Hello,

We make and sell electronic toys and run our own assembly lines and toolroom. For next season we need a humanoid toy robot for children of six and up. It is steered by an infrared remote or by a hand waved before its chest, and is sold with the remote and a charging lead. We plan on 200,000 a year. It is a low-priced toy, so cost counts at every piece, though we can spread tooling over a long run.

It must go forwards, backwards and round corners on tables and smooth floors, at 0.15 m/s or more. The legs have to stride as it goes, with at least 20 mm between the feet, the soles flat and the trunk within 5° of upright. It must not tip over on a 5° slope. Children will shove the feet: 30 N along the floor at a sole, on one foot or both, must not break a leg.

The child poses the arms, hands and head, and they stay put with 10 g in each hand. The robot speaks, plays music and changes the expression of its lit eyes. The remote needs a key for each of our twenty commands and runs on cells that any shop sells.

With its arms down the robot has to fit a tray 300 mm high, 190 wide and 110 deep. Robot, remote and lead together should stay under 650 g.

Our lines already handle single 3.7 V rechargeable cells, so please use that supply. We want 1.5 hours of play, and a recharge within three hours from a 5 V, 500 mA USB port. Our standard lead ends in a 3.5 x 1.35 mm barrel plug.

The toy is for indoor use and must satisfy EN 71 and EN 62115. Processes and suppliers are up to you.

Regards,
Product management

**Design reasoning**

## What the brief asks of the legs

The robot will weigh about 430 g (4.2 N), the remote 110 g and the lead 15 g. Three load cases matter:

- **Driving.** A bit over half the weight rests on the driven wheels, about 1.2 N a foot. At a friction of 0.8 and a 12 mm wheel radius, the tyres slip at 1.18 × 0.8 × 12 = 11 mN m.
- **Shoving.** 30 N at a sole, 87 mm below the knee.
- **Posing.** The arm's own 30 g, and 10 g in the palm.

## Striding without balancing

| Option | What it needs | Verdict |
|---|---|---|
| True steps | The weight must move over one foot, so each leg has to lean as well as swing: four actuators, if each motion has its own | Too dear, and it can fall |
| One motor cranking the legs over one-way rollers | One motor | Cannot reverse or steer |
| A driven axle in each foot, hips free to swing | Two motors | Chosen |

Both feet stay on the floor. When one drives ahead of the other, its leg swings about the hip. Unequal speeds steer.

The thigh is 48 mm long and swings ±15°, so the feet part by 2 × 48 × sin 15° = 25 mm. A link 12 mm behind each thigh makes a parallelogram of trunk, thigh, link and shin, which keeps sole and trunk parallel. Without it the shin would turn freely at the knee. A rocker across the pelvis enters both thighs 7.5 mm below the hips and sends one leg back as the other goes forward.

Axle and front roller are 55 mm apart. With the centre of mass about 109 mm up and 24 mm ahead of the axle, the robot tips at about 12° with its arms down.

## Motors in the feet

Two 15 mm thick motors side by side would take 30 of the 32 mm inside the pelvis, where the hip bearings must go, and their drive would have to cross two moving joints. In the ankles they also lower the centre of mass.

Each foot has a 130-size brushed motor, about 9,000 rpm and 0.6 mN m. Spur stages of 8:28, 10:26, 10:26 and 10:25 make 59:1.

- Speed: 9,000 / 59 = 152 rpm, which is 0.19 m/s on 24 mm wheels. Each full swing shifts the feet by 50 mm and costs the trunk 25, so it must last 25 / (190 − 150) = 0.6 s or more to keep 0.15 m/s.
- Torque: 0.6 × 59 × 0.9⁴ = 23 mN m, against 11 at slip. A worm at about 40% efficiency would leave only 14.
- Stalled behind its fuse, the motor gives about 60 mN m at the axle. On the last wheel that is 60 / 6.25 = 9.6 N, or 9.6 / (3 × 0.5 × 0.25) = 26 MPa at the tooth root, under the yield of acetal (about 65) and of the moist nylon pinion (about 40).

Acetal and nylon gears alternate, so that no two gears of the same plastic mesh.

## A shoved foot

| Piece | Working at 30 N | Result |
|---|---|---|
| Leg link, acetal I-section 7 × 8 | 30 × 87 / (12 × cos 19°) = 230 N at full stride, cranked 4.8 mm | about 25 MPa |
| Thigh's slot, whose end stops the swing | 30 × 48 / 12 = 120 N on 4 × 2 mm | 15 MPa |
| Rocker rod, 4 mm, both feet pushed alike | 30 × 48 / 7.5 = 192 N, 19.5 mm out | about 600 MPa |
| Rod's eye in the thigh | 192 N on 4 × 1.5 mm, behind its lead-in | 32 MPa |
| Hip stub, acetal tube 7 × 4, at the pelvis | Link and slot: 230 × 9.5 + 120 × 1.5 = 2,365 N mm | about 79 MPa |
| Pelvis wall at the link pin's inner end, ABS | (230 × 12.4 + 120 × 4.4) / 9.1 = 371 N on 4 × 1.9 mm | about 49 MPa |
| Pelvis wall round the hip stub, ABS | 230 + 120 + (230 × 10.5 + 120 × 2.5) / 11 = 597 N on 7 × 2 mm | about 43 MPa |

The rod must therefore be hardened steel, and so must the link pin, at (230 × 12.4 + 120 × 4.4) / 6.28 = 540 MPa; class 10.9 yields at about 900. The hip stub passes acetal's yield, about 65 MPa, and the pelvis wall reaches that of ABS, so a full shove may bend them for good. Nothing in the linkage slips to spare them. Before release the stub must be changed to die-cast zinc alloy, which yields above 200 MPa and so also bears a sideways shove (30 × 135 = 4,050 N mm, or 135 MPa), and the pelvis wall must be made twice as thick at the link pin and round the stub. The model doesn't have these changes yet: it still shows the acetal stub and the thinner wall.

## Joints that a child sets

| Joint | Needs | Holds (estimates, to be tested) |
|---|---|---|
| Shoulder | 0.3 N × 45 + 0.1 N × 86 = 22 mN m | 90, toothed wheel and springy tongue |
| Arm lift | 22 | 130, squeezed O-ring |
| Elbow | about 10 | 130, squeezed O-ring |
| Fingers | 0.1 N × 16.5 = 1.7 | 50, two O-rings |
| Neck | upright axis, no weight | 110, O-ring |

The shoulder axis tilts up by 18°, so the arms hang outward. Hung straight down, the thumb would sit about 31 mm from the robot's middle, where the thigh reaches 41.

## Seeing a hand, speaking and running

Two infrared emitters flank one receiver behind the chest, at a pitch of 10.5 mm. Black tubes lead from them to the chest's face, so that the emitters don't shine straight into the receiver. The same receiver hears the remote.

The cell is a protected 600 mAh pack, 42 × 25 × 6 mm, between foam pads. Play takes an estimated 0.35 A, so 600 / 350 = 1.7 h. Charging at 290 mA takes 2.1 h plus the final taper, within the port's 500 mA. Each motor has its own resettable fuse. A 28 mm speaker sits behind a grille in the back.

The remote takes two AAA cells. Its twenty keys are one silicone mat over a board. The battery door is shut by a screw that stays in it.

## Pieces at 200,000 a year

| Family | Material | Process | What it asks of the shape |
|---|---|---|---|
| Body, limb and remote shells | ABS | Injection moulding | 2 mm walls, drafted sides, and seams through neck, shoulders and hips, so that these bearings lie open |
| Staked trims | ABS | Moulded in colour; chest plate sprayed | Pegs through the shell, heads formed hot |
| Crown, ear caps, button, eye mask, sensor baffle, finger pads, remote's face and door | ABS | Injection moulding | Tabs, flanges or pegs, so that most need no screw |
| Visor | PC | Injection moulding | Gate on its hidden flange |
| Gearboxes, motor pinion, second and axle gears, links, hip stubs, rocker sleeve, shoulder detents, wheels, rollers | Acetal | Injection moulding | Bores 2% under the shaft where one is pressed in |
| First and third gears | PA6 | Injection moulding | Gate clear of the teeth |
| Tyres | TPE | Injection moulding | A groove that grips a ridge on the hub |
| Axles | C10C steel | Cold heading | A collar as a stop |
| Link pins, rocker rod | 23MnB4 steel | Cold heading, then hardening | A head or collar |
| Plain shafts | Stainless 304 | Cut wire | None |
| Keypad | Silicone | Pressing | Thin skirts that snap through |
| Circuit boards | FR4 | Etching, then soldering | Surface-mounted lead sockets, so that no pins reach the cell |
| Cell pads | Foam | Die cutting | Round corners |

Motors, cell, speaker, connectors, O-rings, light pipe, contacts, lead and screws are bought.

## Wires through a moving hip

Two wires run from each motor up the shin, past the knee and through the hollow hip stub to the main board. They bend near the hip axis, so the stride hardly pulls them. Their plugs go on after threading. Four wires pass up the neck to the eyes; the arms carry none.

## Closing it up

Gearboxes come first. Each is laid in an open shin with the roller and link, and the thigh closes round the knee. Speaker, cell and main board go into the trunk's back, then the rocker. Each leg slides in from its side while the trunk lies open; arms and head are laid in. The chest closes with six screws from behind, which also give access for service.

## Check against the brief

| Target | Verdict |
|---|---|
| 0.15 m/s, reversing and steering | 0.19 m/s worked, less while striding; to be tested |
| 20 mm between the feet | Met: 25 mm |
| Trunk within 5°, soles flat | Soles missed on paper: at full stride they and the trunk tilt 1.7° sideways, until the knee is moved under the hip. Trunk to be tested: about 0.6 mm of play on a 12 mm lever also lets it rock nearly 3° |
| 5° slope | About 12° with the arms down, from estimated masses; held straight back with 10 g each, they move the centre 2 × 22 / 4.2 = 10 mm and leave about 6°; to be tested |
| 30 N at a sole | Missed on paper: the hip stub passes its yield and may bend, and a sideways shove loads it harder; to be tested once the zinc stub and the thicker pelvis wall are in |
| 10 g in each hand | To be tested; estimated margin is fourfold at the shoulder, before tongue and rings relax |
| Hand waves, speech, music, lit expressions | Speaker, tubes and eye mask are drawn, circuits and software not yet; sensing and loudness to be tested |
| Twenty commands, shop cells | Met: 20 keys, two AAA |
| Tray 300 × 190 × 110 | Met: 265 × about 170 × 91 |
| 650 g | Met: 558 g, plus about 10 g for hip stubs in zinc |
| 3.7 V supply, standard plug | Met: one 3.7 V cell, 3.5 × 1.35 mm socket |
| 1.5 h play, 3 h charge | 1.7 h and 2.1 h plus taper; to be tested |
| EN 71, EN 62115 | To be tested |
| Low price | Not costed; quotes are needed before tooling |

Two more points stay open. The knee sits 3 mm behind the hip, so at full stride one hip stands 1.6 mm lower and the robot leans 1.6 / 55, or 1.7°; for flat soles the knee must move under the hip. The linkage's play comes from moulded bearings, whose bores must be made closer if the trunk passes 5°.

design.py (build123d, millimetres) builds the pieces and their assembly, and ends with product, the parts list, where each made piece names the folder of its shop programs. Its other words: bodies: what moves as one, the first standing still; joins: how the copies of a body hold; joints: a tree, each at 0 in the pose drawn; stops: copies that meet at the end of a range; loops: pins that close a linkage; couples: gears, screws, belts and cables; followers: pushed along until they touch; rolls: how it runs on the floor; cables: drawn only; order: each copy with the way it comes from, and how far; show: about six seconds of the product at work; along: threaded on before the wire is fixed; beside: lies by the product; bends: pressed aside as the other moves; yearly: how many are made in a year; spec: the ratings, loads, sizes and flows of such a product; drives: what moves each axis; tools: tool points with their payload. Part 1 of 4:

FILE: design.py
"""Gesture-sensing humanoid toy robot with its infrared remote and charging lead."""

import math
from bisect import bisect
from collections import namedtuple
from functools import cache
from itertools import accumulate

from build123d import *


# Every shell is drawn with its seam on XY and is drawn from its mould along Z, with Y up the robot.
# Trunk, head and caps: X is to the robot's left, Z forward. Limbs: X is backward, Z outward.
# A form's rows are (y, x from, x to, height above the seam, depth below it); its shape is the
# half section in shares of that width and height, and its blend rounds the shape's corners.
Form = namedtuple("Form", "rows shape blend", defaults=(0.3,))
Screw = namedtuple("Screw", "d length head pilot boss")


def both_sides(half):
    """An outline that is symmetric about x = 0, from its right half."""
    return (*half, *((-x, y) for x, y in reversed(half) if x))


def arch(*half):
    """A symmetric half section, from its corners between the seam and the middle."""
    return (*half, *((1 - x, z) for x, z in reversed(half) if x != 0.5))


def polar(centre, radius, angle):
    return centre[0] + radius * math.cos(math.radians(angle)), centre[1] + radius * math.sin(math.radians(angle))


def box_outline(x0, x1, y0, y1):
    return (x0, y0), (x1, y0), (x1, y1), (x0, y1)


# ---------------------------------------------------------------- sizes
WALL = 2
RIB = 1.2
DRAFT, BOSS_DRAFT = 1, 0.6
SHUT_OFF = 3  # the lean of a notch's sides, where the mould's steel shuts on steel
CORNER = 0.7  # radius of hidden inside corners, about a third of a wall
PLAY = 0.15  # a side, in moulded bearings
SNUG, FLOAT = 0.05, 0.5  # across a dowel: the room in a nest that places it, and in one that lets the mouldings' sizes scatter
PRESS = 0.98  # an acetal bore that is pressed on a shaft, as a share of the shaft
LEAD_IN = 0.3  # chamfer on bores, pegs and spigots
LAID_ON = 0.1  # gap under a trim
BIG = Screw(2.6, 8, 4.9, 2.05, 5)  # thread-forming screws
SMALL = Screw(2, 8, 3.8, 1.55, 4.2)
SEAT, SPIGOT = 2.6, 1.2  # from the seam to a screw's head; how far a boss nests in the other half
PIVOT_D = 6.4  # pivots round a screw
RING_BORE, RING_CORD, RING_GAP = 6.5, 1.5, 1.15  # the O-ring that brakes such a pivot
PEG, STAKE = 2.6, 0.6  # a peg, and the rim of its staked head
BOARD, BOARD_CORNER = 1.2, 1

# Skeleton
SEAM_Y = 3
LEG_X = 27.5
HIP = (SEAM_Y, 138)
KNEE = (6, 90)
ANKLE = (19, 32)
SOLE = 3
HIP_SWING = 15
SHOULDER = (31, 204)
SHOULDER_TILT = 18
SHOULDER_SWING = 147.5  # either way from hanging, until the arm touches the ear
LIFT_PIVOT = (14, 0)
LIFT_IN, LIFT_OUT = 2, 92
UPPER_ARM = 34
ELBOW_BEND = 80
FOREARM = 35
HAND_OUT = 3.5  # from the forearm's seam to the hand's
KNUCKLE = 23.5
FINGER_SHUT = 88
NECK_TURN = 30

ARM_POSE = {"Left": (9, -1, 10, 74), "Right": (-9, -1, 20, 74)}

# Head
HEAD = Form(
    ((217, -12, 12, 25, 13), (221, -16, 16, 27.5, 18), (228, -19.5, 19.5, 27, 22), (238, -21.5, 21.5, 27, 24), (246, -21, 21, 26, 22.5),
     (253, -18.5, 18.5, 22.5, 19), (258, -14.5, 14.5, 17.5, 14.5), (262, -8.5, 8.5, 10, 8.5), (263.5, -3, 3, 3.5, 3)),
    arch((0, 0), (0.01, 0.35), (0.12, 0.74), (0.35, 1)), 0.33)
VISOR = both_sides(((0, 229), (5, 229.5), (10, 231.5), (13.7, 234.5), (15.3, 249), (6.5, 248), (0, 244.5)))
VISOR_FLANGE, VISOR_FOOT = 1.3, 15.5
GEM = both_sides(((0, 246), (5.8, 249), (4.5, 251)))
GEM_PEG = (0, 249)
BROW, BROW_HIGH = both_sides(((0, 243.5), (7.8, 247.6), (7.4, 249.8), (5.2, 252.2))), 0.7  # the frame round the gem
CHEEK = ((11.5, 223.3), (15.3, 226), (17.6, 236), (17.4, 249.6), (13, 249.6), (8, 229))
CHIN = both_sides(((6, 219), (9.5, 223), (5, 226.5)))
CROWN = {1: both_sides(((5.3, 254), (10.5, 259), (10.5, 268))), -1: both_sides(((3.5, 242), (10.5, 259), (10.5, 268)))}  # from the front and from behind
CROWN_HIGH, CROWN_SUNK, CROWN_RIM = 1.5, 0.9, 1
CROWN_FIELD = both_sides(((4.2, -22), (9, -13), (9, 9), (4.5, 19)))  # seen from above: it stands higher than the rim
CROWN_PINS, EAR_PIN_X = ((-7.8, 245.5), (7.8, 245.5)), 14.5
CROWN_RIB = (8.6, 9.9, 249.8, 252.6)  # each half has two, and the crown's tab lies between them
EAR_Y, EAR_D, EAR_FOOT, EAR_TIP, EAR_DIMPLES = 237.5, 21, 17.5, 26, 8.3
TAB = 1.6
HEAD_SCREWS = ((-11.7, 225.5), (11.7, 225.5))
NECK_D, NECK_BORE, NECK_FLANGE, NECK_LUG = 12, 8, 16, (4, 11)  # a greased O-ring on the neck brakes the head
EYE_DOTS = tuple((side * (4.9 + 3 * i), 240 + 3.2 * j) for side in (-1, 1) for i in (-1, 0, 1) for j in (-1, 0, 1) if i or j)
EYE_OUTLINE = both_sides(((8.7, 221), (8.7, 230), (11.5, 233), (11.5, 246.5)))
EYE_SCREWS = ((-5.2, 224.3), (5.2, 224.3))
EYE_BOARD_Z, MASK_HIGH, EYE_LEAD = 12.6, 2.6, (0, 230)

# Trunk
CHEST = Form(
    ((158, -24, 24, 18.5, 18.5), (164, -27.5, 27.5, 22.5, 22), (172, -32, 32, 26, 24), (180, -35, 35, 29, 25.5), (187, -36, 36, 31, 26), (191, -35.2, 35.2, 31, 26),
     (200, -32.3, 32.3, 28.5, 25.5), (208, -29.7, 29.7, 25, 24), (214, -27.7, 27.7, 20, 21), (218, -25, 25, 12, 16), (220.5, -21, 21, 5, 9)),
    arch((0, 0), (0.01, 0.42), (0.1, 0.8), (0.3, 0.97), (0.5, 1)))
BELT = Form(((151.5, -26.5, 26.5, 19.5, 19.5), (153, -27.5, 27.5, 20.5, 20.5), (159, -27.5, 27.5, 20.5, 20.5), (165, -24, 24, 17, 17)), arch((0, 0), (0.01, 0.55), (0.13, 0.88), (0.35, 1)))
PELVIS = Form(((126, -12, 12, 10, 10), (128, -14.7, 14.7, 12.5, 13), (131.5, -17.6, 17.6, 15, 16.5), (136, -18, 18, 16.5, 18.5), (146, -18, 18, 17, 18.5), (157, -18, 18, 16, 16)), arch((0, 0), (0.008, 0.8), (0.14, 1)), 0.2)
BUCKLE = Form(((132, -8, 8, 18, 18), (137, -11.5, 11.5, 19.5, 19.5), (150, -15.5, 15.5, 22, 22), (157, -12, 12, 22.5, 22.5), (162, -11, 11, 22.5, 22.5), (169, -10, 10, 20, 20)),
              arch((0, 0), (0.04, 0.88), (0.14, 1)), 0.15)
COLLAR_Y = 215.5
COLLAR = both_sides(((15, COLLAR_Y), (24, 224)))
BELLY = both_sides(((9, 165.5), (13, 170), (8.8, 178.5), (5, 181.3)))
CHEST_PLATE = both_sides(((12, 211), (19, 216.5), (23, 216.5), (24.8, 207), (29.8, 190), (27, 176), (15.5, 170.5), (10, 179.5), (6, 182.5)))
CHEST_BEZEL = ((23.9, 214), (25.4, 207.1), (30.4, 190), (27.9, 177.5), (29.9, 177.5), (32.3, 190), (27.3, 207.3), (25.7, 214))
BEZEL_LAND = 0.7  # on the inner edge of the strips beside the chest plate, which would be a feather edge
BUCKLE_NOTCH = both_sides(((4, 160), (6.5, 170)))
CHEST_WING = ((22.5, 209), (12.5, 201), (17.5, 191), (14, 181), (27.5, 190.5))
CHEST_FACET = ((27.3, 188), (14, 178), (16.5, 173.3), (25.5, 177.3))
PLATE_HIGH, RELIEF = 1.6, 0.7
PLATE_PEGS = ((-19, 200), (19, 200), (-21.5, 181.5), (21.5, 181.5))
SENSOR_Y, SENSOR_PITCH, EMITTER_HOLE, RECEIVER_HOLE = 190.5, 10.5, 7.4, 8.7
SENSORS = (((-SENSOR_PITCH, SENSOR_Y), EMITTER_HOLE), ((0, SENSOR_Y), RECEIVER_HOLE), ((SENSOR_PITCH, SENSOR_Y), EMITTER_HOLE))
BADGE_AT = (0, 201)
BADGE = tuple((x, BADGE_AT[1] + y) for x, y in both_sides(((3.5, -3.7), (3.9, 3.7))))
BUTTON_AT, BUTTON_R, BUTTON_FACE = (0, 172), 5.2, 28.6
BUTTON = tuple(polar(BUTTON_AT, BUTTON_R, a) for a in range(0, 360, 60))
BUTTON_SEAT, BUTTON_FREE, SWITCH_STROKE, SWITCH_HIGH = 20.5, 0.35, 0.25, 4.3
RIB_TRIM = ((13.8, 164), (17, 169), (28, 174.3), (38, 176.5), (38, 164))
RIB_PEG = (24, 168.5)
PELVIS_PLATE = both_sides(((5, 136.5), (7.5, 139), (7.5, 145), (11, 149.5), (8, 154), (6.5, 154), (4.5, 151)))
PELVIS_SHIELD = both_sides(((6.8, 145.5), (9.8, 149.5), (4, 150)))
PELVIS_TAB = both_sides(((3.8, 152), (5.3, 154.3), (4, 156.3)))
PELVIS_PEGS = ((0, 141), (0, 147.5))
TRUNK_SCREWS = tuple((side * x, y) for x, y in ((12.5, 206), (17.5, 163.5), (7.5, 146.5)) for side in (-1, 1))
SENSOR_OUTLINE = both_sides(((11.5, 165.3), (11.5, 180), (21.5, 185.5), (21.5, 196.5)))
SENSOR_SCREWS, SWITCH_SCREWS = ((-18, SENSOR_Y), (18, SENSOR_Y)), ((-8.5, 168.3), (8.5, 168.3))
PIPE_D, PIPE_LONG, PIPE_HEAD, PIPE_SUNK = 5, 12, (6.2, 1), 1.5  # the light pipe in front of the receiver
SENSOR_BOARD_Z, BAFFLE, SENSOR_LEAD = 13, 2, (0, 180)
SPEAKER_AT, SPEAKER_D, SPEAKER_HIGH, SPEAKER_SEAT = (0, 186), 28, 4.5, 21
CELL_AT, CELL_SIZE, FOAM = (0, 185), (42, 25, 6), 2.1  # 602540 pouch cell with its protection board folded on one end
FOAM_SIZE, FOAM_CORNER, FOAM_FREE = (41, 24), 2, 3  # a pad covers each face of the cell
MAIN_BOARD_Z = -SPEAKER_SEAT + SPEAKER_HIGH + 2 * FOAM + CELL_SIZE[2]
MAIN_OUTLINE = both_sides(((12.5, 153.5), (12.5, 169), (27, 169), (27, 189), (20.5, 201)))
MAIN_SCREWS = ((-24, 182), (24, 182))
JACK_AT, JACK_HIGH, JACK_HOLE, LAMP_AT = (0, 166), 12.7, 8.4, (7, 166)  # socket for a 3.5 x 1.35 barrel plug
# JST PH sockets of 2 mm pitch, surface mounted so that no pin comes through over the cell: place, ways and turn
SOCKETS = {"Cell": ((-21.8, 172.6), 2, 180), "Right motor": ((-12.3, 172.6), 2, 180), "Left motor": ((12.3, 172.6), 2, 180), "Speaker": ((21.8, 172.6), 2, 180),
           "Sensor": ((-8.5, 197.5), 6, 0), "Eye": ((8.5, 197.5), 4, 0)}
SOCKET_HIGH, PLUG_TOP = 6.6, 8.6

# Shoulder detent, along the shoulder's axis from the trunk's side
SPINDLE_D, SPINDLE_SQUARE, SPINDLE_FLANGE = 8, 7, 10.5
DETENT_R, DETENT_DEEP, DETENT_TEETH, DETENT_X = 7, 0.45, 20, (-6.4, -2.4)
TONGUE_SPAN, TONGUE_END, TONGUE_X = (-12.5, 9.3), 1.5, -7  # its two supports, its overhang, and its inner side
TONGUE_THICK, TONGUE_WIDE, TONGUE_Z, TONGUE_PRELOAD, NOSE_R = 1.5, 4, 7.7, 0.4, 0.75

# Arms
CAP = Form(((-16.5, 0.5, 8, 8.5, 8.5), (-13, 0.5, 14.5, 11.5, 11.5), (-6, 0.5, 25.5, 14, 14), (0, 0.5, 26, 14.5, 14.5), (8, 0.5, 24.5, 13, 13), (13, 0.5, 20, 9, 9), (15.5, 0.5, 16, 4, 4)),
           ((0, 0), (0.015, 0.76), (0.15, 0.94), (0.55, 1), (0.85, 0.86), (0.98, 0.52), (1, 0)), 0.25)
CAP_PANEL = ((4, -9), (15, -7.5), (20, -3.5), (19.5, 6), (4, 7.5))
CAP_RIDGE = ((6, 10.5), (18, 10.5), (15.5, 18), (11, 18))
CAP_SLOT = ((4.4, -20), (30, -20), (30, 10.5), (17, 8.5), (4.4, 8.5))
CAP_SLOT_HALF = 5.25
ARM_NECK = Form(((-22, -5, 5, 9, 9), (0, -5, 5, 9, 9), (3.5, -5, 5, 8.3, 8.3), (6.4, -5, 5, 6.4, 6.4), (8.3, -5, 5, 3.5, 3.5)), arch((0, 0), (0.015, 0.85), (0.16, 1)), 0.3)
CUFF = Form(((-38, -8, 12, 10.5, 10.5), (-31, -10.5, 12.5, 11, 11), (-25, -12, 13, 11.7, 11.7), (-20, -12, 12.5, 11.7, 11.7), (-17.5, -9, 9.5, 10, 10)), arch((0, 0), (0.02, 0.68), (0.18, 1)), 0.25)
ELBOW_R, ELBOW_FACE, KNUCKLE_HALF = 9.5, 12.5, 5
UPPER_ARM_SCREW, FOREARM_SCREW, HAND_SCREW = (0, -20.7), (0, -25.3), (2, -8.5)
FOREARM_FORM = Form(((-FOREARM, -9.5, 9.5, 8, 8), (-30, -11, 11, 9.5, 9), (-21, -12.5, 13, 12, 11.5), (-10, -12.5, 13, 12, 11.5), (3, -11, 12, 11, 11)), arch((0, 0), (0.02, 0.62), (0.2, 1)), 0.2)
FOREARM_PANEL = ((-5, -14), (6, -13), (6, -24), (2, -30), (-4, -28))
WRIST_FLANGE = 1.5
HAND = Form(((-KNUCKLE - 3.7, -12.3, 12.3, 3, 3), (-KNUCKLE, -12.5, 12.5, 5.6, 5.6), (-19.5, -13, 13, 8.3, 8.3), (-13.5, -13.1, 13.3, 10.4, 10.4), (-6, -13.1, 13, 9.8, 9.8), (-0.3, -13, 10.5, 5.5, 5.5)),
            arch((0, 0), (0.015, 0.65), (0.16, 1)), 0.25)
PALM = Form(((-KNUCKLE - 3.2, -11.2, 12, 3.1, 3.1), (-KNUCKLE, -11.2, 12.3, 3.7, 3.7), (-17, -11.2, 13, 3.8, 3.8), (-11, -11.2, 13, 5.6, 5.6), (-5.5, -11.2, 12.7, 9.7, 9.7), (-0.3, -10.7, 10.5, 10.8, 10.8)),
            arch((0, 0), (0.015, 0.6), (0.14, 1)), 0.25)
THUMB = ((-3, 1), (-4, 11), (-10.8, 17.4), (-16, 15.5), (-22.3, 10.7), (-19.5, 8), (-14, 10), (-11, 8), (-10.5, 1))  # along the hand, inward
THUMB_COVER = ((-1, -1), (-1.3, 8.5), (-5.5, 11.5), (-10, 8.3), (-14, 3), (-18.5, 1.5), (-19, -1))
HAND_VENTS = (-6, 0, 6)
HAND_PLATE = both_sides(((6.5, -18), (9.5, -14.5), (8.7, -3.2)))
FINGERS = Form(((-16.5, -10.5, 10.5, 3.2, 3.2), (-13, -11.5, 11.5, 4.7, 4.7), (-8, -12, 12, 5.4, 5.4), (-4.7, -12, 12, 5.4, 5.4)), arch((0, 0), (0.012, 0.7), (0.1, 1)), 0.25)
FINGER_GAPS = (-5.8, 0, 5.8)
FINGER_ROOT_R, FINGER_ROOT_HALF, TRUNNION_D, KNUCKLE_DISC = 4, 8, 3.4, (7, 13.1, 14.3)
FINGER_RING = 5  # bore of the O-ring on each side of the root, which brakes the fingers
FINGER_STEP = 1  # where the fingers' back meets the hand's when they are straight
FINGER_PEGS, CRUSH = ((-3, -10.5), (3, -10.5)), 0.24  # square pegs, whose corners crush in round holes

# Legs
THIGH = Form(((88, -21, 17, 15, 15.5), (98, -22, 18.5, 16, 16), (112, -21, 20, 15, 15.5), (122, -19.5, 20.5, 13.5, 15), (131, -17, 21, 12, 14), (141, -12.5, 21, 10, 12.5), (147, -6.5, 17.5, 8, 11.5), (150, -1, 10, 5, 10.5)),
             arch((0, 0), (0.012, 0.72), (0.13, 1)), 0.15)
THIGH_HEM = ((-30, 80), (-30, 93), (8, 93), (11, 99), (16, 102.5), (30, 102.5), (30, 80))
THIGH_PANEL = ((-1, 144), (8, 146), (13.5, 139), (12, 112), (7.5, 103.5), (-1, 101), (-9, 104), (-12.5, 110), (-9.5, 122), (-6, 126))
PANEL_HIGH = 2.1
PANEL_GROOVES = tuple(((-5, y), (4, y + 6), (4, y + 7.6), (-5, y + 1.6)) for y in (106.5, 111.5, 116.5))
PANEL_DIMPLE = (6.5, 141)
PANEL_PEGS = ((5, 128), (7, 110))
HIP_FACE = 9
THIGH_STEP = ((-15, 91), (-15, 113), (14, 107), (14, 91))  # on the inner side, above the knee
HIP_SCOOP = ((-26, 160), (-26, 129.2), (-14, 129.2), (-8, 121), (14, 121), (26, 127), (26, 160))
THIGH_SCREWS = (KNEE, (-6, 128))
KNEE_R, KNEE_FACE, KNEE_GAP, KNEE_BORE = 10, 17.3, 11.5, 8.1
KNEE_BLOCK = ((-16, 78), (-18, 90), (-16, 98), (24, 98), (24, 86), (17, 78))
KNEE_BLOCK_HALF = 11.3
SHIN = Form(((24, -10, 38, 18, 17), (42, -15, 40, 20.7, 19.7), (52, -17.5, 37.5, 20.7, 19.7), (68, -18.5, 30.5, 19, 18.5), (83, -22, 22.5, 16.5, 16.5), (86, -19.5, 21, 15.5, 15.5)),
            ((0, 0), (0.01, 0.68), (0.16, 0.93), (0.55, 1), (0.84, 0.92), (0.985, 0.5), (1, 0)), 0.15)
FOOT = Form(((SOLE, -38, 48, 24, 22.3), (6, -40, 49, 25.3, 23.3), (14, -42, 49, 26, 23.8), (22, -40.5, 48, 24.7, 22.7), (28, -36, 46, 22.5, 21), (32, -29, 44, 20, 18.7), (35, -19, 41.5, 16.5, 15.5)),
            ((0, 0), (0.012, 0.46), (0.09, 0.83), (0.24, 1), (0.6, 1), (0.93, 0.96), (0.992, 0.7), (1, 0)), 0.22)
INSTEP = Form(((26, -25, -4, 16, 15.5), (35, -22, -4, 13.5, 13), (40, -18.5, -4, 10.5, 10), (43, -15, -4, 9, 8.5)), arch((0, 0), (0.02, 0.7), (0.25, 1)), 0.2)
VAMP = ((-33, 40), (-31, 29.5), (-24, 26), (-17, 17), (-3, 16), (4, 7.5), (38, 7.5), (54, 13), (54, 40))  # the foot above its toe cap and welt
WELT = 0.6
ANKLE_R, ANKLE_FACE, ANKLE_DISH = 14, 25, 1
SHIN_SCREWS = ((-34, 15.5), (-8, 50), (-9.5, 90), (29, 51.5))
SHIN_RIBS, THIGH_RIBS = ((58, 12), (66, 11), (74, 10)), ((116, 9),)  # height and clear depth of the ribs across a half
TOE_RIBS = ((-28.5, 8), (-17, 8), (-10.5, 8))

# Walking linkage
LINK_OFFSET = 12
LINK_TOP, LINK_FOOT = (HIP[0] + LINK_OFFSET, HIP[1]), (KNEE[0] + LINK_OFFSET, KNEE[1])
LINK_CRANK = (12.6, 99)
LINK_DEEP, LINK_THICK, LINK_RIM, LINK_WEB, LINK_PEG = 7, 8, 1.8, 2, 4.7  # an I-section that bears 500 N, or 70 N at the sole
PIN_D, PIN_POINT = 4, 0.5  # link pins and rocker rod, which are hardened
LINK_PIN_LONG, LINK_PIN_HEAD = 27, (5.6, 1.2)
STUB_D, STUB_BORE, STUB_KEY, STUB_FLANGE, STUB_SOCKET = 7, 4, (11, 7.4), 1.4, 2.8
# From the robot's middle: the hip stub, its lobe behind the pelvis wall, its window for the wires, and the wall that carries its inner end
STUB_X, STUB_LOBE, STUB_WINDOW, HIP_WALL = (5, 34.3), (13.3, 15.7), (23, 29.5), (5.2, 6.8)
PELVIS_SIDE, LINK_BOSS = PELVIS.rows[-1][2], 13  # from the middle too: the outer bearing of a link pin lies between them
ROCKER_Y, ROCKER_LONG, ROCKER_COLLAR, ROCKER_SWING = 130.5, 46, (4.8, 1.2), 4.2
SLEEVE_D, SLEEVE_ENDS, SLEEVE_SEAT = 7, (-4.3, 4.8), 2.9
ROCKER_RISE = 0.35  # the rocker lifts as the thighs swing

# Foot drive: 8:28, 10:26, 10:26 and 10:25 make 59:1
MODULE, SHIFT, BACKLASH = 0.5, 0.35, 0.08
STAGES = ((8, 28), (10, 26), (10, 26), (10, 25))
MESH_ANGLES = (41, 110, 150, 165)  # from each wheel to the pinion that drives it
SHAFT_D = 2
GEAR_SEAT, AXLE_COLLAR, HUB_CAP = 2.4, (3.2, 0.8), 0.8  # the axle gear is pressed up to a collar, and each hub down to its cap
WHEEL_D, WHEEL_W, WHEEL_IN, HUB_D, TREAD_RIBS = 24, 5, 12, 20, 24
TYRE_STRETCH, TYRE_RIDGE = 1.03, 0.5  # a ridge round the hub keeps the tyre on
TYRE_ROOM = 0.9  # round the tyre as it is moulded; it grows by 0.25 on its hub
AXLE = (32, WHEEL_D / 2)
ROLLER_D, ROLLER_W = 16, 10
ROLLER = (-23, ROLLER_D / 2)
GEAR_AT = tuple(reversed(list(accumulate(reversed(list(zip(STAGES, MESH_ANGLES))), lambda at, stage: polar(at, MODULE * sum(stage[0]) / 2, stage[1]), initial=AXLE))))
PINION_Z = ((9.4, 13.4), (7, 9.8), (3.4, 7.2), (0.2, 3.7))
WHEEL_Z = ((9.8, 12.2), (7.2, 9.4), (3.7, 6.1), (0.3, 3.3))
MOTOR_D, MOTOR_FLATS, MOTOR_LONG, MOTOR_EDGE, MOTOR_FACE, MOTOR_SHAFT = 20, 15, 25, 0.8, 5, 7.5  # 130-size motor
PINION_HUB = (5, 7)  # its diameter, and where it begins
BOX_WALL, BOX_LOW, BOX_HIGH = 1.3, 9.6, 13.6
SCAR_POCKET = (3, 0.5)  # in the lid's roof, for the scar of the motor pinion's gate
BOX_EDGE, BOX_LEAD = 1.2, 0.5  # the radius of the lid's outer edges, and the lead-in of its rim, which clears the root of the motor's sleeve
BOX_Z = BOX_WALL / 2  # both legs take the same gearbox, with its plate on their seam
BOX_OUTLINE = ((39.6, 4.9), (39.6, 17), (31.4, 33), (29.2, 43.3), (5, 43.3), (0.3, 30), (3.5, 18.7), (18.5, 7), (30, 4.9))
BOX_DOME = ((2.9, 29.5), (7.3, 37.5), (24, 37.5), (24, 28.5), (17.5, 15.5), (5.2, 20))
BOX_SCREWS, BOX_EAR, BOX_EAR_R = ((-1.7, 23), (21, 47.5), (41.7, 20.7)), 2.4, 3.2
BOX_DOWELS, BOX_DOWEL = (BOX_SCREWS[2], BOX_SCREWS[0]), 3.7  # they place the lid: the one at the axle in a round nest, the other in a slot
BOX_LUGS, LUG_POST, LUG_PEG, PEG_NEST = ((10.5, 48.5), (5.3, 11.3), (39, 28.5)), 6.3, 4.3, 2.5  # on pegs that nest in the shin's other half
LUG_R, LUG_HOLE = 3.6, LUG_PEG + 0.1  # the lug at the sole has a round hole and the one at the heel a slot; the top one floats

# Remote
REMOTE_AT, REMOTE_TURN = (-62, -119.5), 1.3
REMOTE = both_sides(((32, -37), (36, -42.5), (59, -42.5), (68.5, -30), (68.5, -23), (64, -12), (64, 12), (68.5, 22), (68.5, 29), (58, 42.5), (35, 42.5), (32, 40)))
REMOTE_FACE = both_sides(((50.5, -29), (58, -19), (52.5, 31), (47, 35.5)))
REMOTE_SEAM, REMOTE_TOP, REMOTE_UNDER, REMOTE_WALL = 10.5, 8.4, 5, 2  # the seam above the floor; heights from the seam
REMOTE_HUMP = box_outline(-46, 46, -23, 23)
REMOTE_SCREWS = tuple((sx * 56, sy * 34.5) for sx in (-1, 1) for sy in (-1, 1))
REMOTE_BOARD = box_outline(-50, 50, -26, 31)
REMOTE_POSTS = ((-37.5, -14), (37.5, -14), (-14, 27.5), (14, 27.5))
REMOTE_BOARD_Z, REMOTE_BOARD_THICK, MAT, KEY_TOP = 2.8, 1.6, 1, 9.7
KEY_GROW, KEY_PAD, KEY_TRAVEL = -0.3, 4, 0.9
SKIRT_WIDE, SKIRT_HIGH, SKIRT_LEAN, KEY_HOLLOW = 0.8, 1.4, 30, 2  # each key stands on a cone 0.5 thick, which snaps through
KEY_VENTS, VENT = (-21, -11.5, 1, 7.5, 20), (1, 0.4)  # air channels under the mat
REMOTE_LAMP, EMITTER_Y = (0, 28.5), 31.5
CLUSTER = (30.5, 10.5)
KEYS = (
    *(tuple((side * CLUSTER[0] + x, CLUSTER[1] + y) for x, y in key) for side in (-1, 1) for key in (
        box_outline(-5.3, 5.3, -5.3, 5.3),
        *(tuple((x, way * y) for x, y in both_sides(((5, 7.8), (11.3, 13.3), (10.8, 16.5)))) for way in (1, -1)),
        *(tuple((way * y, x) for x, y in both_sides(((5, 7.8), (11.3, 13.8), (8, 17.5)))) for way in (1, -1)))),
    both_sides(((8.5, 12.5), (10, 15), (7.5, 22))), both_sides(((0, -1.5), (8.7, 3), (8.7, 9.7))), both_sides(((7, -15), (10, -11.5), (7, -8))),
    *(box_outline(x - 7.3, x + 7.3, -14.8, -8.5) for x in (-26, 26)),
    *(box_outline(17.3 * k - 7.3, 17.3 * k + 7.3, -24, -17.5) for k in range(-2, 3)))
AAA_D, AAA_LONG, AAA_PITCH, BAY_HALF, DOOR = 10.3, 44.3, 11, (25, 11.4), 1.5  # two IEC R03 cells
DOOR_SCREW, DOOR_WEB = (0, -16.2), 1.65
CAPTIVE, CAPTIVE_PITCH, WAIST = SMALL._replace(length=10), 0.9, (1.4, 5.5)  # the door's screw cuts through the web, and then hangs in it by its waist

# Charging lead: USB-A to a 3.5 x 1.35 barrel plug
USB_AT, USB_TURN, BARREL_AT, BARREL_TURN, LEAD_D = (67.3, -109), -18, (108, -152), 10, 2.6
TIE_AT, TIE_TURN, TIE_R = (103.7, -94.5), 18, 4.6


# ---------------------------------------------------------------- shapes that the pieces are built from
ADD, CUT, KEEP = Mode.ADD, Mode.SUBTRACT, Mode.INTERSECT


def slope(degrees):
    return math.tan(math.radians(degrees))


def outline(points, z=0, r=0, grow=0):
    """A polygon at height z, moved outward by grow, with corners of radius r."""
    corners = [Vector(x, y, z) for x, y in points]
    if sum(a.cross(b).Z for a, b in zip(corners, corners[1:] + corners[:1])) < 0:
        corners.reverse()
    arcs = []
    for before, at, after in zip(corners[-1:] + corners[:-1], corners, corners[1:] + corners[:1]):
        into, away = (at - before).normalized(), (after - at).normalized()
        turn = math.atan2(into.cross(away).Z, into.dot(away))
        out = Vector(into.Y + away.Y, -into.X - away.X, 0).normalized()
        tip, half = at + out * grow / math.cos(turn / 2), abs(turn) / 2
        bulge = out * math.copysign(r / math.cos(half) - r, -turn)
        arcs.append((tip - into * r * math.tan(half), tip + bulge, tip + away * r * math.tan(half)) if r and half > 0.02 else (tip,))
    edges = []
    for arc, following in zip(arcs, arcs[1:] + arcs[:1]):
        edges += [Edge.make_three_point_arc(*arc)] if len(arc) > 1 else []
        edges.append(Edge.make_line(arc[-1], following[0]))
    return Wire(edges)


def prism(points, z0, z1, r=0, grow=0, draft=DRAFT):
    """A polygon drawn from z0 to z1; it narrows on the way by the draft."""
    if not draft:
        return Solid.extrude(Face(outline(points, z0, r, grow)), (0, 0, z1 - z0))
    return Solid.make_loft([outline(points, z0, r, grow), outline(points, z1, r, grow - abs(z1 - z0) * slope(draft))], ruled=True)


def post(at, d, z0, z1, draft=BOSS_DRAFT):
    """A round post of diameter d at z0 that narrows toward z1 by the draft."""
    foot, high = Plane((*at, z0), x_dir=(1, 0, 0), z_dir=(0, 0, z1 - z0)), abs(z1 - z0)
    return Solid.make_cone(d / 2, d / 2 - high * slope(draft), high, foot) if draft else Solid.make_cylinder(d / 2, high, foot)


def rod(start, end, d):
    way = Vector(end) - Vector(start)
    return Solid.make_cylinder(d / 2, way.length, Plane(start, z_dir=way))


def half_bore(start, end, d):
    """A bore that lies in the seam, from inside a shell outward; its outer end leans, where the mould shuts on it."""
    way = (Vector(end) - Vector(start)).normalized()
    return rod(start, Vector(end) + way * 2, d).split(Plane(Vector(end) + (0, 0, d / 2), z_dir=way + (0, 0, slope(SHUT_OFF))), Keep.BOTTOM)


def block(x0, x1, y0, y1, z0, z1):
    return Solid.make_box(abs(x1 - x0), abs(y1 - y0), abs(z1 - z0), Plane((min(x0, x1), min(y0, y1), min(z0, z1))))


def turned(profile, at=(0, 0)):
    """A profile of (radius, z) revolved about an axis along Z."""
    face = Face(Wire.make_polygon([(r, 0, z) for r, z in profile]))
    return Solid.revolve(face, 360, Axis.Z).moved(Location((*at, 0)))


def bore(at, d, mouth, end, lead=LEAD_IN):
    """A hole along Z with a lead-in at its mouth."""
    way = math.copysign(1, end - mouth)
    return turned(((0, mouth - 0.1 * way), (d / 2 + lead + 0.1, mouth - 0.1 * way), (d / 2, mouth + way * lead), (d / 2, end), (0, end)), at)


def slot(at, toward, d, mouth, end):
    """A nest that places a second dowel across the line to the first, and leaves it free along that line."""
    way = math.copysign(1, end - mouth)
    place = Location(at, math.degrees(math.atan2(toward[1] - at[1], toward[0] - at[0])))
    levels = ((mouth - 0.1 * way, LEAD_IN + 0.1), (mouth + LEAD_IN * way, 0), (end, 0))
    with BuildPart(mode=Mode.PRIVATE) as room:
        for z, lead in levels:
            with BuildSketch(Plane.XY.offset(z)):
                SlotCenterToCenter(FLOAT, d + 2 * lead)
        loft(ruled=True)
    return room.part.moved(place)


def dowel(at, d, root, tip, draft=0):
    """A peg along Z with a lead-in at its tip."""
    way, r = math.copysign(1, tip - root), d / 2 - abs(tip - root) * slope(draft)
    return turned(((0, root), (d / 2, root), (r, tip - way * LEAD_IN), (r - LEAD_IN, tip), (0, tip)), at)


def sector(centre, radius, start, end, w, z0, z1):
    """The curved slot in which a pin of diameter w travels between two angles."""
    path = Edge.make_three_point_arc(*(polar(centre, radius, a) for a in (start, (start + end) / 2, end)))
    return Solid.make_loft([Wire([path]).offset_2d(w / 2 + (z - z0) * slope(BOSS_DRAFT)).moved(Location((0, 0, z))) for z in (z0, z1)], ruled=True)


@cache
def profile(rows):
    """Close rows on smooth curves that pass through the given ones without overshooting them."""
    given = [(y, -x0, x1, above, below) for y, x0, x1, above, below in rows]
    steps = [math.hypot(b[0] - a[0], max(abs(v - u) for u, v in zip(a[1:], b[1:]))) for a, b in zip(rows, rows[1:])]
    rates = [[(v - u) / h for u, v in zip(a, b)] for a, b, h in zip(given, given[1:], steps)]
    slopes = [rates[0], *([2 * p * q / (p + q) if p * q > 0 else 0 for p, q in zip(a, b)] for a, b in zip(rates, rates[1:])), rates[-1]]
    fine = []
    for k, h in enumerate(steps):
        for t in (i / 40 for i in range(40)):
            fine.append([(1 + 2 * t) * (1 - t) ** 2 * a + t * (1 - t) ** 2 * h * p + t * t * (3 - 2 * t) * b + t * t * (t - 1) * h * q for a, b, p, q in zip(given[k], given[k + 1], slopes[k], slopes[k + 1])])
    return [*fine, list(given[-1])]


def between(table, keys, key):
    k = min(max(bisect(keys, key), 1), len(keys) - 1)
    share = min(max((key - keys[k - 1]) / (keys[k] - keys[k - 1]), 0), 1)
    return [a + (b - a) * share for a, b in zip(table[k - 1], table[k])]


@cache
def sunk(form, depth):
    """Evenly spaced rows of the surface that lies depth under a form's skin (above it, if negative)."""
    fine = profile(form.rows)
    heights, rows = [r[0] for r in fine], []
    low, high = heights[0] + depth, heights[-1] - depth
    for y in (low + (high - low) * k / 200 for k in range(201)):
        near = [[v - depth * math.cos(a) for v in between(fine, heights, y + depth * math.sin(a))[1:]] for a in (k * math.pi / 30 for k in range(-15, 16))]
        rows.append([y, *((min if depth > 0 else max)(column) for column in zip(*near))])
    run = [0, *accumulate(math.dist(a, b) for a, b in zip(rows, rows[1:]))]
    count = min(max(round(run[-1] / 4), 14), 22)
    return [between(rows, run, run[-1] * k / count) for k in range(count + 1)]


def half_section(form, row, side, lean, past):
    """The curve of a form's half at one row; it starts and ends that far past the seam."""
    y, left, right, high = *row[:3], row[3 if side > 0 else 4]
    corners = [Vector(-left + (left + right) * x, y + lean * high * z, high * z) for x, z in form.shape]
    first, last = (a + (a - b) * past / b.Z for a, b in (corners[:2], corners[:-3:-1]))
    poles = [first, *(at + (near - at) * form.blend for a, at, b in zip(corners, corners[1:], corners[2:]) for near in (a, at, b)), last]
    return Edge.make_bspline(poles, [0] * 3 + list(range(len(poles) - 2)) + [len(poles) - 3] * 3, 3)


def leans(rows):
    return [slope(DRAFT) * (1 - 2 * (row[0] - rows[0][0]) / (rows[-1][0] - rows[0][0])) for row in rows]


@cache
def hull(form, side, depth=0):
    """One half of a form, standing on +Z and running a little past the seam; its ends lean by the draft."""
    rows = sunk(form, depth)
    curves = [half_section(form, row, side, lean, 2 + depth / 3 + abs(rows[0][0]) / 200) for row, lean in zip(rows, leans(rows))]
    return Solid.make_loft([Wire([curve, Edge.make_line(curve @ 1, curve @ 0)]) for curve in curves])


@cache
def whole(form, depth):
    """Both halves of a form as one solid."""
    rows = sunk(form, depth)
    return Solid.make_loft([Wire([half_section(form, row, 1, lean, 0), flipped(half_section(form, row, -1, lean, 0))]) for row, lean in zip(rows, [0, *leans(rows)[1:-1], 0])])


def height(solid, at):
    """How high a solid stands above a point of the seam."""
    return max(point.Z for point, _ in solid.find_intersection_points(Axis((*at, 0), (0, 0, 1))))


def patch(form, side, points, top, bottom, r=0, grow=0, draft=DRAFT):
    """The layer of a form between two depths, within an outline."""
    return (hull(form, side, top) & prism(points, 0.5, 40, r, grow + 0.2 * draft, draft)) - hull(form, side, bottom)


def recess(form, side, points, depth, r=0, grow=0):
    """What lies above a depth of a form, within an outline."""
    return prism(points, 0.5, 40, r, grow, -DRAFT) - hull(form, side, depth)


def edges_at(shape, z):
    """The edges that lie level at a height."""
    return shape.edges().filter_by(lambda edge: all(abs((edge @ t).Z - z) < 0.001 for t in (0, 0.5, 1)))


def flipped(shape):
    return shape.mirror(Plane.XY)


UNDER_SEAM = block(-150, 150, -150, 300, -20, 0)


def boss(at, screw=BIG, top=-0.5, foot=40):
    """A screw boss that hangs from a shell's wall down to top."""
    return post(at, screw.boss, top, foot, -BOSS_DRAFT)


def spigot(at, screw=BIG):
    """Its end, which nests in the other half and locates it."""
    return dowel(at, screw.boss - 0.3, 0.4, -SPIGOT)


def pilot(at, room, screw=BIG, top=0):
    """Its hole, cored down to the wall."""
    end = top or -SPIGOT
    floor = min(height(room, polar(at, screw.pilot / 2, a)) for a in range(0, 360, 90))
    return post(at, screw.pilot, end, min(floor, end + 11 * screw.pilot))


def well(at, screw=BIG, foot=40):
    """The tube in which a screw's head lies."""
    return post(at, screw.head + 0.4 + 2 * RIB, -0.5, foot, -BOSS_DRAFT)


def counterbore(at, screw=BIG, room=2 * PLAY):
    r, shank = screw.head / 2 + 0.2, (screw.d + room) / 2
    return turned(((0, SPIGOT), (shank, SPIGOT), (shank, SEAT), (r, SEAT), (r + 40 * slope(BOSS_DRAFT), 40), (0, 40)), at)


def nest(at, screw=BIG, room=PLAY):
    return bore(at, screw.boss - 0.3 + room, 0, SPIGOT)


def notch(points, top):
    """An opening from the seam, with its outline at top; its sides lean so that core and cavity shut on each other without rubbing."""
    return prism(points, top, -4, draft=-SHUT_OFF)


def pivot(at, side, foot):
    """A pivot round a screw, which squeezes an O-ring between the shoulder on side 1 and the knuckle that turns on it."""
    r, shoulder = PIVOT_D / 2, KNUCKLE_HALF + (RING_GAP if side > 0 else 0.02)
    return turned(((0, 0), (r - 0.1, 0), (r, shoulder), (r + 1.15, shoulder), (r + 1.3, foot), (0, foot)), at)


def peg(form, at, staked, d=PEG):
    """The peg under a trim; it passes through the shell's wall, and a hot tip spreads its end into a head."""
    room, rim = hull(form, 1, WALL + 0.03), d / 2 + STAKE
    end = min(height(room, polar(at, rim, a)) for a in range(0, 360, 45)) - 0.7
    spare = 0 if staked else (height(room, at) - end) * ((2 * rim / d) ** 2 - 1)
    shank = post(at, d - 0.05 - 2 * spare * slope(BOSS_DRAFT), end - spare, 45, -BOSS_DRAFT)
    return shank + (post(at, 2 * rim, end, 45, 0) & room) if staked else shank


def peg_hole(at, d=PEG):
    return post(at, d + 0.15, 3, 45, 0)


def rib(x0, x1, y0, y1, top, foot=40):
    """A rib that hangs from a shell's wall down to top."""
    return prism(box_outline(x0, x1, y0, y1), top, foot, draft=-BOSS_DRAFT)


def gear_teeth(teeth, shift, z0, z1):
    """An involute gear with a tooth on +X."""
    pitch, angle = MODULE * teeth / 2, math.radians(20)
    base, root, tip = pitch * math.cos(angle), pitch - MODULE * (1.25 - shift), pitch + MODULE * (1 + shift - 0.1 * (shift > 0))
    involute = lambda a: math.tan(a) - a
    thick = MODULE * (math.pi / 2 + 2 * shift * math.tan(angle)) - BACKLASH / 2
    half = lambda r: math.degrees(thick / (2 * pitch) + involute(angle) - involute(math.acos(min(base / r, 1))))
    start, edges = max(base, root), []
    for k in range(teeth):
        middle, step = 360 * k / teeth, 360 / teeth
        rising, falling = ([polar((0, 0), r, middle + way * half(r)) for r in (start, (start + tip) / 2, tip)] for way in (-1, 1))
        feet = [polar((0, 0), root, middle + a) for a in (-half(root), half(root), step - half(root))]
        flanks = [Edge.make_three_point_arc(*rising), Edge.make_line(rising[2], falling[2]), Edge.make_three_point_arc(*falling[::-1])]
        edges += [Edge.make_line(feet[0], rising[0]), *flanks, Edge.make_line(falling[0], feet[1])] if start > root else flanks
        edges.append(Edge.make_line(feet[1], feet[2]))
    return Solid.extrude(Face(Wire(edges)).moved(Location((0, 0, z0))), (0, 0, z1 - z0))


def pin_profile(d, long, steps=(), point=0.2):
    """(radius, z) of a pin with pointed ends; steps: (diameter, from, to) for each seat, collar or head, from below."""
    r = d / 2
    sides = [at for wide, start, end in steps for at in ((wide / 2, start), (wide / 2, end))]
    if steps and steps[-1][2] >= long:
        return [(0, 0), (r - point, 0), (r, point), (r, sides[0][1]), *sides[:-1], (sides[-1][0], long - 0.3), (sides[-1][0] - 0.3, long), (0, long)]
    if steps:
        sides = [(r, sides[0][1]), *sides, (r, sides[-1][1])]
    return [(0, 0), (r - point, 0), (r, point), *sides, (r, long - point), (r - point, long), (0, long)]


def wire_pin(d, long):
    """A length of steel wire with chamfered ends, standing on z = 0."""
    return turned(pin_profile(d, long))


ACROSS = Plane((0, 0, 0), x_dir=(0, 1, 0), z_dir=(1, 0, 0))  # draws on Y and Z, and extrudes along X
UPRIGHT = Plane((0, 0, 0), x_dir=(1, 0, 0), z_dir=(0, 1, 0))  # draws on X and -Z, and extrudes along Y


# ---------------------------------------------------------------- legs; side 1 is the outer half, -1 the inner one
# A body at depth 0 is the outside of a shell, and at depth WALL the room in it.
# Windows open toward the outside of a shell, notches toward its seam.
@cache
def thigh_body(side, depth=0):
    with BuildPart() as body:
        add(hull(THIGH, side, depth))
        if side < 0:
            add(prism(HIP_SCOOP, HIP_FACE - depth, 18, r=4, grow=depth / 2, draft=-30), mode=CUT)
            if not depth:
                add(patch(THIGH, side, THIGH_STEP, -RELIEF, 0.5, r=1.5))
        add(prism(THIGH_HEM, -4, 25, grow=-0.15, draft=-SHUT_OFF), mode=CUT)
        add(post(KNEE, 2 * (KNEE_R - depth), KNEE_GAP - depth, KNEE_FACE - depth, 3))
    return body.part


def knee_gap():
    """The room between the seam and a knee disc."""
    return post(KNEE, 2 * KNEE_R - 0.2, KNEE_GAP + 0.1, -1, -SHUT_OFF)


def thigh_windows():
    """Of the inner half."""
    past, (x, y), inside = math.degrees(0.9 * PLAY / LINK_OFFSET), (size / 2 + 0.05 for size in STUB_KEY), HIP_FACE - WALL
    return [*(counterbore(at) for at in THIGH_SCREWS),
            prism(box_outline(-x, x, -y, y), inside, 20, r=1, draft=0).moved(Location(HIP)),
            sector(HIP, LINK_OFFSET, past - HIP_SWING, HIP_SWING - past, PIN_D + PLAY + 0.08, inside, 20),
            bore((HIP[0], ROCKER_Y), PIN_D + 0.25, HIP_FACE, inside, PIN_POINT)]


def stub_seat():
    """The bore for the hip stub's tail, whose play three crush ribs take up."""
    ribs = [post(polar(HIP, STUB_D / 2 + 0.48, a), 1, STUB_SOCKET + 0.6, HIP_FACE, 0) for a in range(30, 360, 120)]
    return bore(HIP, STUB_D + 2 * PLAY, STUB_SOCKET, STUB_X[1] - LEG_X + 0.1, 0.2).cut(*ribs)


def cross_ribs(rows):
    return [rib(-45, 45, y, y + RIB, clear) for y, clear in rows]


@cache
def thigh_half(side):
    room, fastening = thigh_body(side, WALL), boss if side > 0 else well
    # A socket for the hip stub's tail, and a rib behind the link pin's head
    socket = post(HIP, STUB_D + 2.6, STUB_SOCKET, 40, -BOSS_DRAFT) - post(HIP, STUB_D - 2, STUB_SOCKET, 40)
    keepers = [socket, rib(LINK_TOP[0] - 0.8, LINK_TOP[0] + 0.4, HIP[1] - 4, HIP[1] + 4, LINK_THICK / 2 + LINK_PIN_HEAD[1] + 2 * PLAY)]
    with BuildPart() as half:
        add(thigh_body(side))
        add(room.cut(fastening(THIGH_SCREWS[1]), *cross_ribs(THIGH_RIBS), *(keepers if side > 0 else [])), mode=CUT)
        add(well(KNEE, foot=KNEE_FACE - 1))
        add(UNDER_SEAM, mode=CUT)
        add([turned(((r, KNEE_FACE + 1), (r + 0.3, KNEE_FACE - 0.5), (r + 1.2, KNEE_FACE - 0.5), (r + 1.5, KNEE_FACE + 1)), KNEE) for r in ((6, 2.6) if side > 0 else (6,))], mode=CUT)
        if side > 0:
            add([spigot(at) for at in THIGH_SCREWS])
            add([*(pilot(at, room) for at in THIGH_SCREWS), stub_seat()], mode=CUT)
        else:
            add([nest(at) for at in THIGH_SCREWS], mode=CUT)
        add([peg_hole(at) for at in PANEL_PEGS] if side > 0 else thigh_windows(), mode=CUT)
    return half.part


@cache
def thigh_panel(staked):
    with BuildPart() as panel:
        add(hull(THIGH, 1, -PANEL_HIGH))
        add(prism(THIGH_PANEL, 0.5, 30, r=2, grow=1.8, draft=7), mode=KEEP)
        add([prism(points, 8, 30, r=0.5, draft=-DRAFT) - hull(THIGH, 1, 0.5 - PANEL_HIGH) for points in PANEL_GROOVES], mode=CUT)
        add(post(PANEL_DIMPLE, 2.2, 8, 30, -DRAFT) - hull(THIGH, 1, 0.5 - PANEL_HIGH), mode=CUT)
        add(hull(THIGH, 1, -LAID_ON).cut(*(peg(THIGH, at, staked) for at in PANEL_PEGS)), mode=CUT)
    return panel.part

@cache
def shin_body(side, depth=0):
    face, rim = ANKLE_FACE - depth, ANKLE_R - depth
    dish = ((8.5 + depth / 2, face), (7 + depth / 2, face - ANKLE_DISH), (0, face - ANKLE_DISH)) if side < 0 else ((0, face),)
    with BuildPart() as body:
        add(hull(FOOT, side, depth + 0.2 * bool(depth)))
        if not depth:
            add(prism(VAMP, -5, 40, r=2, draft=-DRAFT) - hull(FOOT, side, WELT), mode=CUT)
        add(hull(SHIN, side, depth))
        add(hull(INSTEP, side, depth))
        add(post(KNEE, 2 * (KNEE_R + 0.5 + depth), KNEE_BLOCK_HALF - depth, 20, -DRAFT), mode=CUT)
        add(prism(KNEE_BLOCK, -5 - depth, KNEE_BLOCK_HALF - depth, r=1.5, grow=-depth))
        add(turned(((0, 10), (rim + 0.6, 10), (rim, face - 1.2), (rim - 1.2, face), *dish), ANKLE))
    return body.part


def shin_windows(side):
    return [post(KNEE, KNEE_BORE, KNEE_BLOCK_HALF - WALL, 20, 0), *(counterbore(at, room=FLOAT) for at in SHIN_SCREWS if side < 0)]


def shin_notches():
    """Openings for the roller and the wheels in the sole, and for the wires and the link in the knee."""
    return [notch(box_outline(ROLLER[0] - ROLLER_D / 2 - 0.5, ROLLER[0] + ROLLER_D / 2 + 0.5, SOLE - 1, SOLE + 2.9), ROLLER_W / 2 + 0.8),
            notch(box_outline(AXLE[0] - 11, AXLE[0] + 11, SOLE - 1, SOLE + 2.7), WHEEL_IN + WHEEL_W + TYRE_ROOM),
            notch(box_outline(-6.8, 2.8, 95.2, 99), 6),
            notch(box_outline(KNEE[0] + 0.1, LINK_FOOT[0] + 3.3, 95.2, 99), LINK_THICK / 2 + 1)]


MOTOR_STOP = MOTOR_LONG + 2.15 - MOTOR_FACE - BOX_Z  # a ring in the ankle that keeps the motor in its sleeve


@cache
def shin_half(side):
    room, link_face, lug_face, (_, sole, heel) = shin_body(side, WALL), LINK_THICK / 2 + PLAY, BOX_WALL / 2, BOX_LUGS
    pegs = ((LINK_FOOT, LINK_PEG, link_face), *((at, LUG_PEG, lug_face) for at in BOX_LUGS))
    with BuildPart() as hollow:
        add(room)
        add(post(AXLE, WHEEL_D + 2 * TYRE_ROOM + 0.35, 0.5, WHEEL_IN + WHEEL_W + 0.7) & block(AXLE[0], 50, SOLE + 2.5, 30, 0, 20))
        add([boss(at) if side > 0 else well(at) for at in SHIN_SCREWS], mode=CUT)
        add([*cross_ribs(SHIN_RIBS), *(rib(x, x + RIB, 0, 36, clear) for x, clear in TOE_RIBS)], mode=CUT)
        add([post(ROLLER, 4.6, ROLLER_W / 2 + 0.3, 40, -BOSS_DRAFT), rib(ROLLER[0] - 1.9, ROLLER[0] + 1.9, 0, ROLLER[1], ROLLER_W / 2 + 0.4)], mode=CUT)
        add([post(LINK_FOOT, LINK_PEG + 2.5, link_face, 40, -BOSS_DRAFT), rib(LINK_FOOT[0], 30, LINK_FOOT[1] - 2, LINK_FOOT[1] + 2, link_face + 0.3)], mode=CUT)
        add([post(at, LUG_POST, lug_face, 40, -BOSS_DRAFT) for at in BOX_LUGS], mode=CUT)
        add([rib(sole[0] - RIB / 2, sole[0] + RIB / 2, 0, sole[1], lug_face + 0.5), rib(0, 12, -2, 2, lug_face + 0.3).moved(Location(heel, 30))], mode=CUT)
        add(post(GEAR_AT[0], 9, MOTOR_STOP, 30, -1) - post(GEAR_AT[0], 6.6, MOTOR_STOP, 30, 1), mode=CUT)
    with BuildPart() as half:
        add(shin_body(side))
        add(hollow.part, mode=CUT)
        add(UNDER_SEAM, mode=CUT)
        add(shin_notches(), mode=CUT)
        add(bore(ROLLER, SHAFT_D + 0.1, ROLLER_W / 2 + 0.3, SHAFT_Z[1][1] / 2 + 0.2), mode=CUT)
        add(post(ROLLER, SHAFT_D - 0.3, SHAFT_Z[1][1] / 2, height(room, ROLLER) - 0.5), mode=CUT)
        if side > 0:
            add([spigot(at) for at in SHIN_SCREWS])
            add([dowel(at, d, face + 0.5, -face - PEG_NEST, BOSS_DRAFT) for at, d, face in pegs])
            add([pilot(at, room) for at in SHIN_SCREWS], mode=CUT)
            add([post(at, 2.4, -face - PEG_NEST, min(height(room, at) - 0.8, 21)) for at, _, face in pegs], mode=CUT)
        else:
            # The link's peg in a round nest and the sole's peg in a slot place the halves
            for at, d, face in pegs:
                across, floor = d - 4 * face * slope(BOSS_DRAFT), face + PEG_NEST + 0.3
                add(slot(at, LINK_FOOT, across + SNUG, face, floor) if at == sole else bore(at, across + (SNUG if at == LINK_FOOT else FLOAT), face, floor), mode=CUT)
            add([nest(at, room=FLOAT) for at in SHIN_SCREWS], mode=CUT)
            add([post(at, d - 0.8, face, height(room, at) - 0.8) for at, d, face in pegs], mode=CUT)
        add(shin_windows(side), mode=CUT)
    return half.part


def make_left_thigh_outer():
    return thigh_half(1)


def make_left_thigh_inner():
    return flipped(thigh_half(-1))


def make_right_thigh_outer():
    return flipped(thigh_half(1))


def make_right_thigh_inner():
    return thigh_half(-1)


def make_left_thigh_panel(staked=True):
    return thigh_panel(staked)


def make_right_thigh_panel(staked=True):
    return flipped(thigh_panel(staked))


def make_left_shin_outer():
    return shin_half(1)


def make_left_shin_inner():
    return flipped(shin_half(-1))


def make_right_shin_outer():
    return flipped(shin_half(1))


def make_right_shin_inner():
    return shin_half(-1)


def link_outline(deep):
    with BuildSketch() as shape:
        with BuildLine():
            Polyline(LINK_TOP, LINK_CRANK, LINK_FOOT)
            offset(amount=deep / 2, side=Side.BOTH)
        make_face()
    return shape.sketch


def make_leg_link():
    """Cranked forward so that it stays inside the thigh."""
    face = LINK_THICK / 2
    with BuildPart() as link:
        extrude(link_outline(LINK_DEEP), amount=face, both=True, taper=BOSS_DRAFT)
        with BuildSketch(Plane.XY.offset(LINK_WEB / 2)):
            add(link_outline(LINK_DEEP - 2 * LINK_RIM))
            with Locations(LINK_TOP, LINK_FOOT):
                Circle(LINK_DEEP / 2 + 0.3, mode=CUT)
        pocket = extrude(amount=face, mode=Mode.PRIVATE)
        add([pocket, flipped(pocket)], mode=CUT)
        add([bore(at, d, way * face, 0) for at, d in ((LINK_TOP, PRESS * PIN_D), (LINK_FOOT, LINK_PEG + 0.1)) for way in (1, -1)], mode=CUT)
    return link.part


def stub_bore():
    return ACROSS * post((0, 0), STUB_BORE + 0.4, STUB_X[1] + 3, STUB_X[0] - 1)


def make_hip_stub():
    """Along X from the robot's middle: two journals and a lobe in the pelvis."""
    (wide, high), key_start, key_end = STUB_KEY, PELVIS_SIDE + 0.2, LEG_X - HIP_FACE + WALL + 0.05
    with BuildPart() as stub:
        add(ACROSS * turned(pin_profile(STUB_D, STUB_X[1] - STUB_X[0], point=LEAD_IN)).moved(Location((0, 0, STUB_X[0]))))
        add(prism(box_outline(*STUB_LOBE, 0.5 - STUB_D / 2, STUB_D / 2 - 0.5), 0, wide / 2))
        with BuildSketch(Plane.YZ.offset(key_start)):
            RectangleRounded(high, wide, 1)
        extrude(amount=key_end - key_start)
        with BuildSketch(Plane.YZ.offset(key_end)):
            RectangleRounded(high + 2, wide + 2, 2)
        extrude(amount=STUB_FLANGE)
        add([stub_bore(), prism(box_outline(*STUB_WINDOW, -1.5, 1.5), 0, STUB_D, r=1, draft=-DRAFT)], mode=CUT)
    return stub.part


LINK_PIN = pin_profile(PIN_D, LINK_PIN_LONG + LINK_PIN_HEAD[1], [(LINK_PIN_HEAD[0], LINK_PIN_LONG, LINK_PIN_LONG + LINK_PIN_HEAD[1])], PIN_POINT)
ROD_SHOULDER = ROCKER_LONG / 2 + SLEEVE_SEAT
ROCKER_ROD = pin_profile(PIN_D, ROCKER_LONG, [(ROCKER_COLLAR[0], ROD_SHOULDER, ROD_SHOULDER + ROCKER_COLLAR[1])], PIN_POINT)


def make_link_pin():
    """It is pressed into its link up to the head, and turns in two walls of the pelvis."""
    with BuildPart() as pin:
        add(turned(LINK_PIN))
    return pin.part


def make_rocker_rod():
    with BuildPart() as pin:
        add(turned(ROCKER_ROD))
    return pin.part


def make_rocker_sleeve():
    """A barrel that turns about Y."""
    low, high = SLEEVE_ENDS
    with BuildPart() as sleeve:
        add(UPRIGHT * wire_pin(SLEEVE_D, high - low).moved(Location((0, 0, low))))
        add([post((0, 0), ROCKER_COLLAR[0] + 0.4, SLEEVE_SEAT, SLEEVE_D, 0), bore((0, 0), PRESS * PIN_D, SLEEVE_SEAT, -SLEEVE_D)], mode=CUT)
    return sleeve.part


# ---------------------------------------------------------------- foot drive
def motor_outline(grow, z0, z1, draft=BOSS_DRAFT):
    """The can of a 130-size motor: round with two flats."""
    (x, y), flat = GEAR_AT[0], MOTOR_FLATS / 2 + grow
    narrow = flat - abs(z1 - z0) * slope(draft)
    flats = ACROSS * prism(((y - flat, z0), (y + flat, z0), (y + narrow, z1), (y - narrow, z1)), x - 20, x + 20, draft=0)
    return post((x, y), MOTOR_D + 2 * grow, z0, z1, draft) & flats


def motor_sleeve(grow, z0, z1):
    """The outside of the wall round the motor, with round corners."""
    sleeve = motor_outline(grow + BOX_WALL, z0, z1).solid()
    corners = sleeve.edges().filter_by(lambda edge: edge.bounding_box().size.Z > 1 and abs(edge.center().Y - GEAR_AT[0][1]) > 1)
    return sleeve.fillet(BOX_WALL + CORNER, corners)


def gearbox_pocket():
    """The motor's seat; its floor has a round corner, save where the short shaft comes through."""
    room = motor_outline(0.12, -11, MOTOR_FACE).solid()
    return [room.fillet(CORNER, edges_at(room, MOTOR_FACE)), room & post(GEAR_AT[1], SHAFT_D + 1, 0, BOX_LOW, 0), post(GEAR_AT[0], 6.1, MOTOR_FACE, MOTOR_FACE + 2, 0)]


def gearbox_holes():
    return [*(bore(at, PRESS * SHAFT_D, mouth, shaft[0]) for at, mouth, shaft in zip(GEAR_AT[2:4], (PINION_Z[2][0] - 0.2, 0), SHAFT_Z[1:])),
            *(post(at, SMALL.pilot + 0.05, SPIGOT, -8) for at in BOX_SCREWS)]


def ears(places, r):
    """Round ears on necks that point to the middle of the gearbox."""
    with BuildSketch() as shape:
        for at in places:
            with Locations(Location(at, math.degrees(math.atan2(26 - at[1], 19 - at[0])))):
                Circle(r)
                Rectangle(8, 2 * r - 0.2, align=(Align.MIN, Align.CENTER))
    return shape.sketch
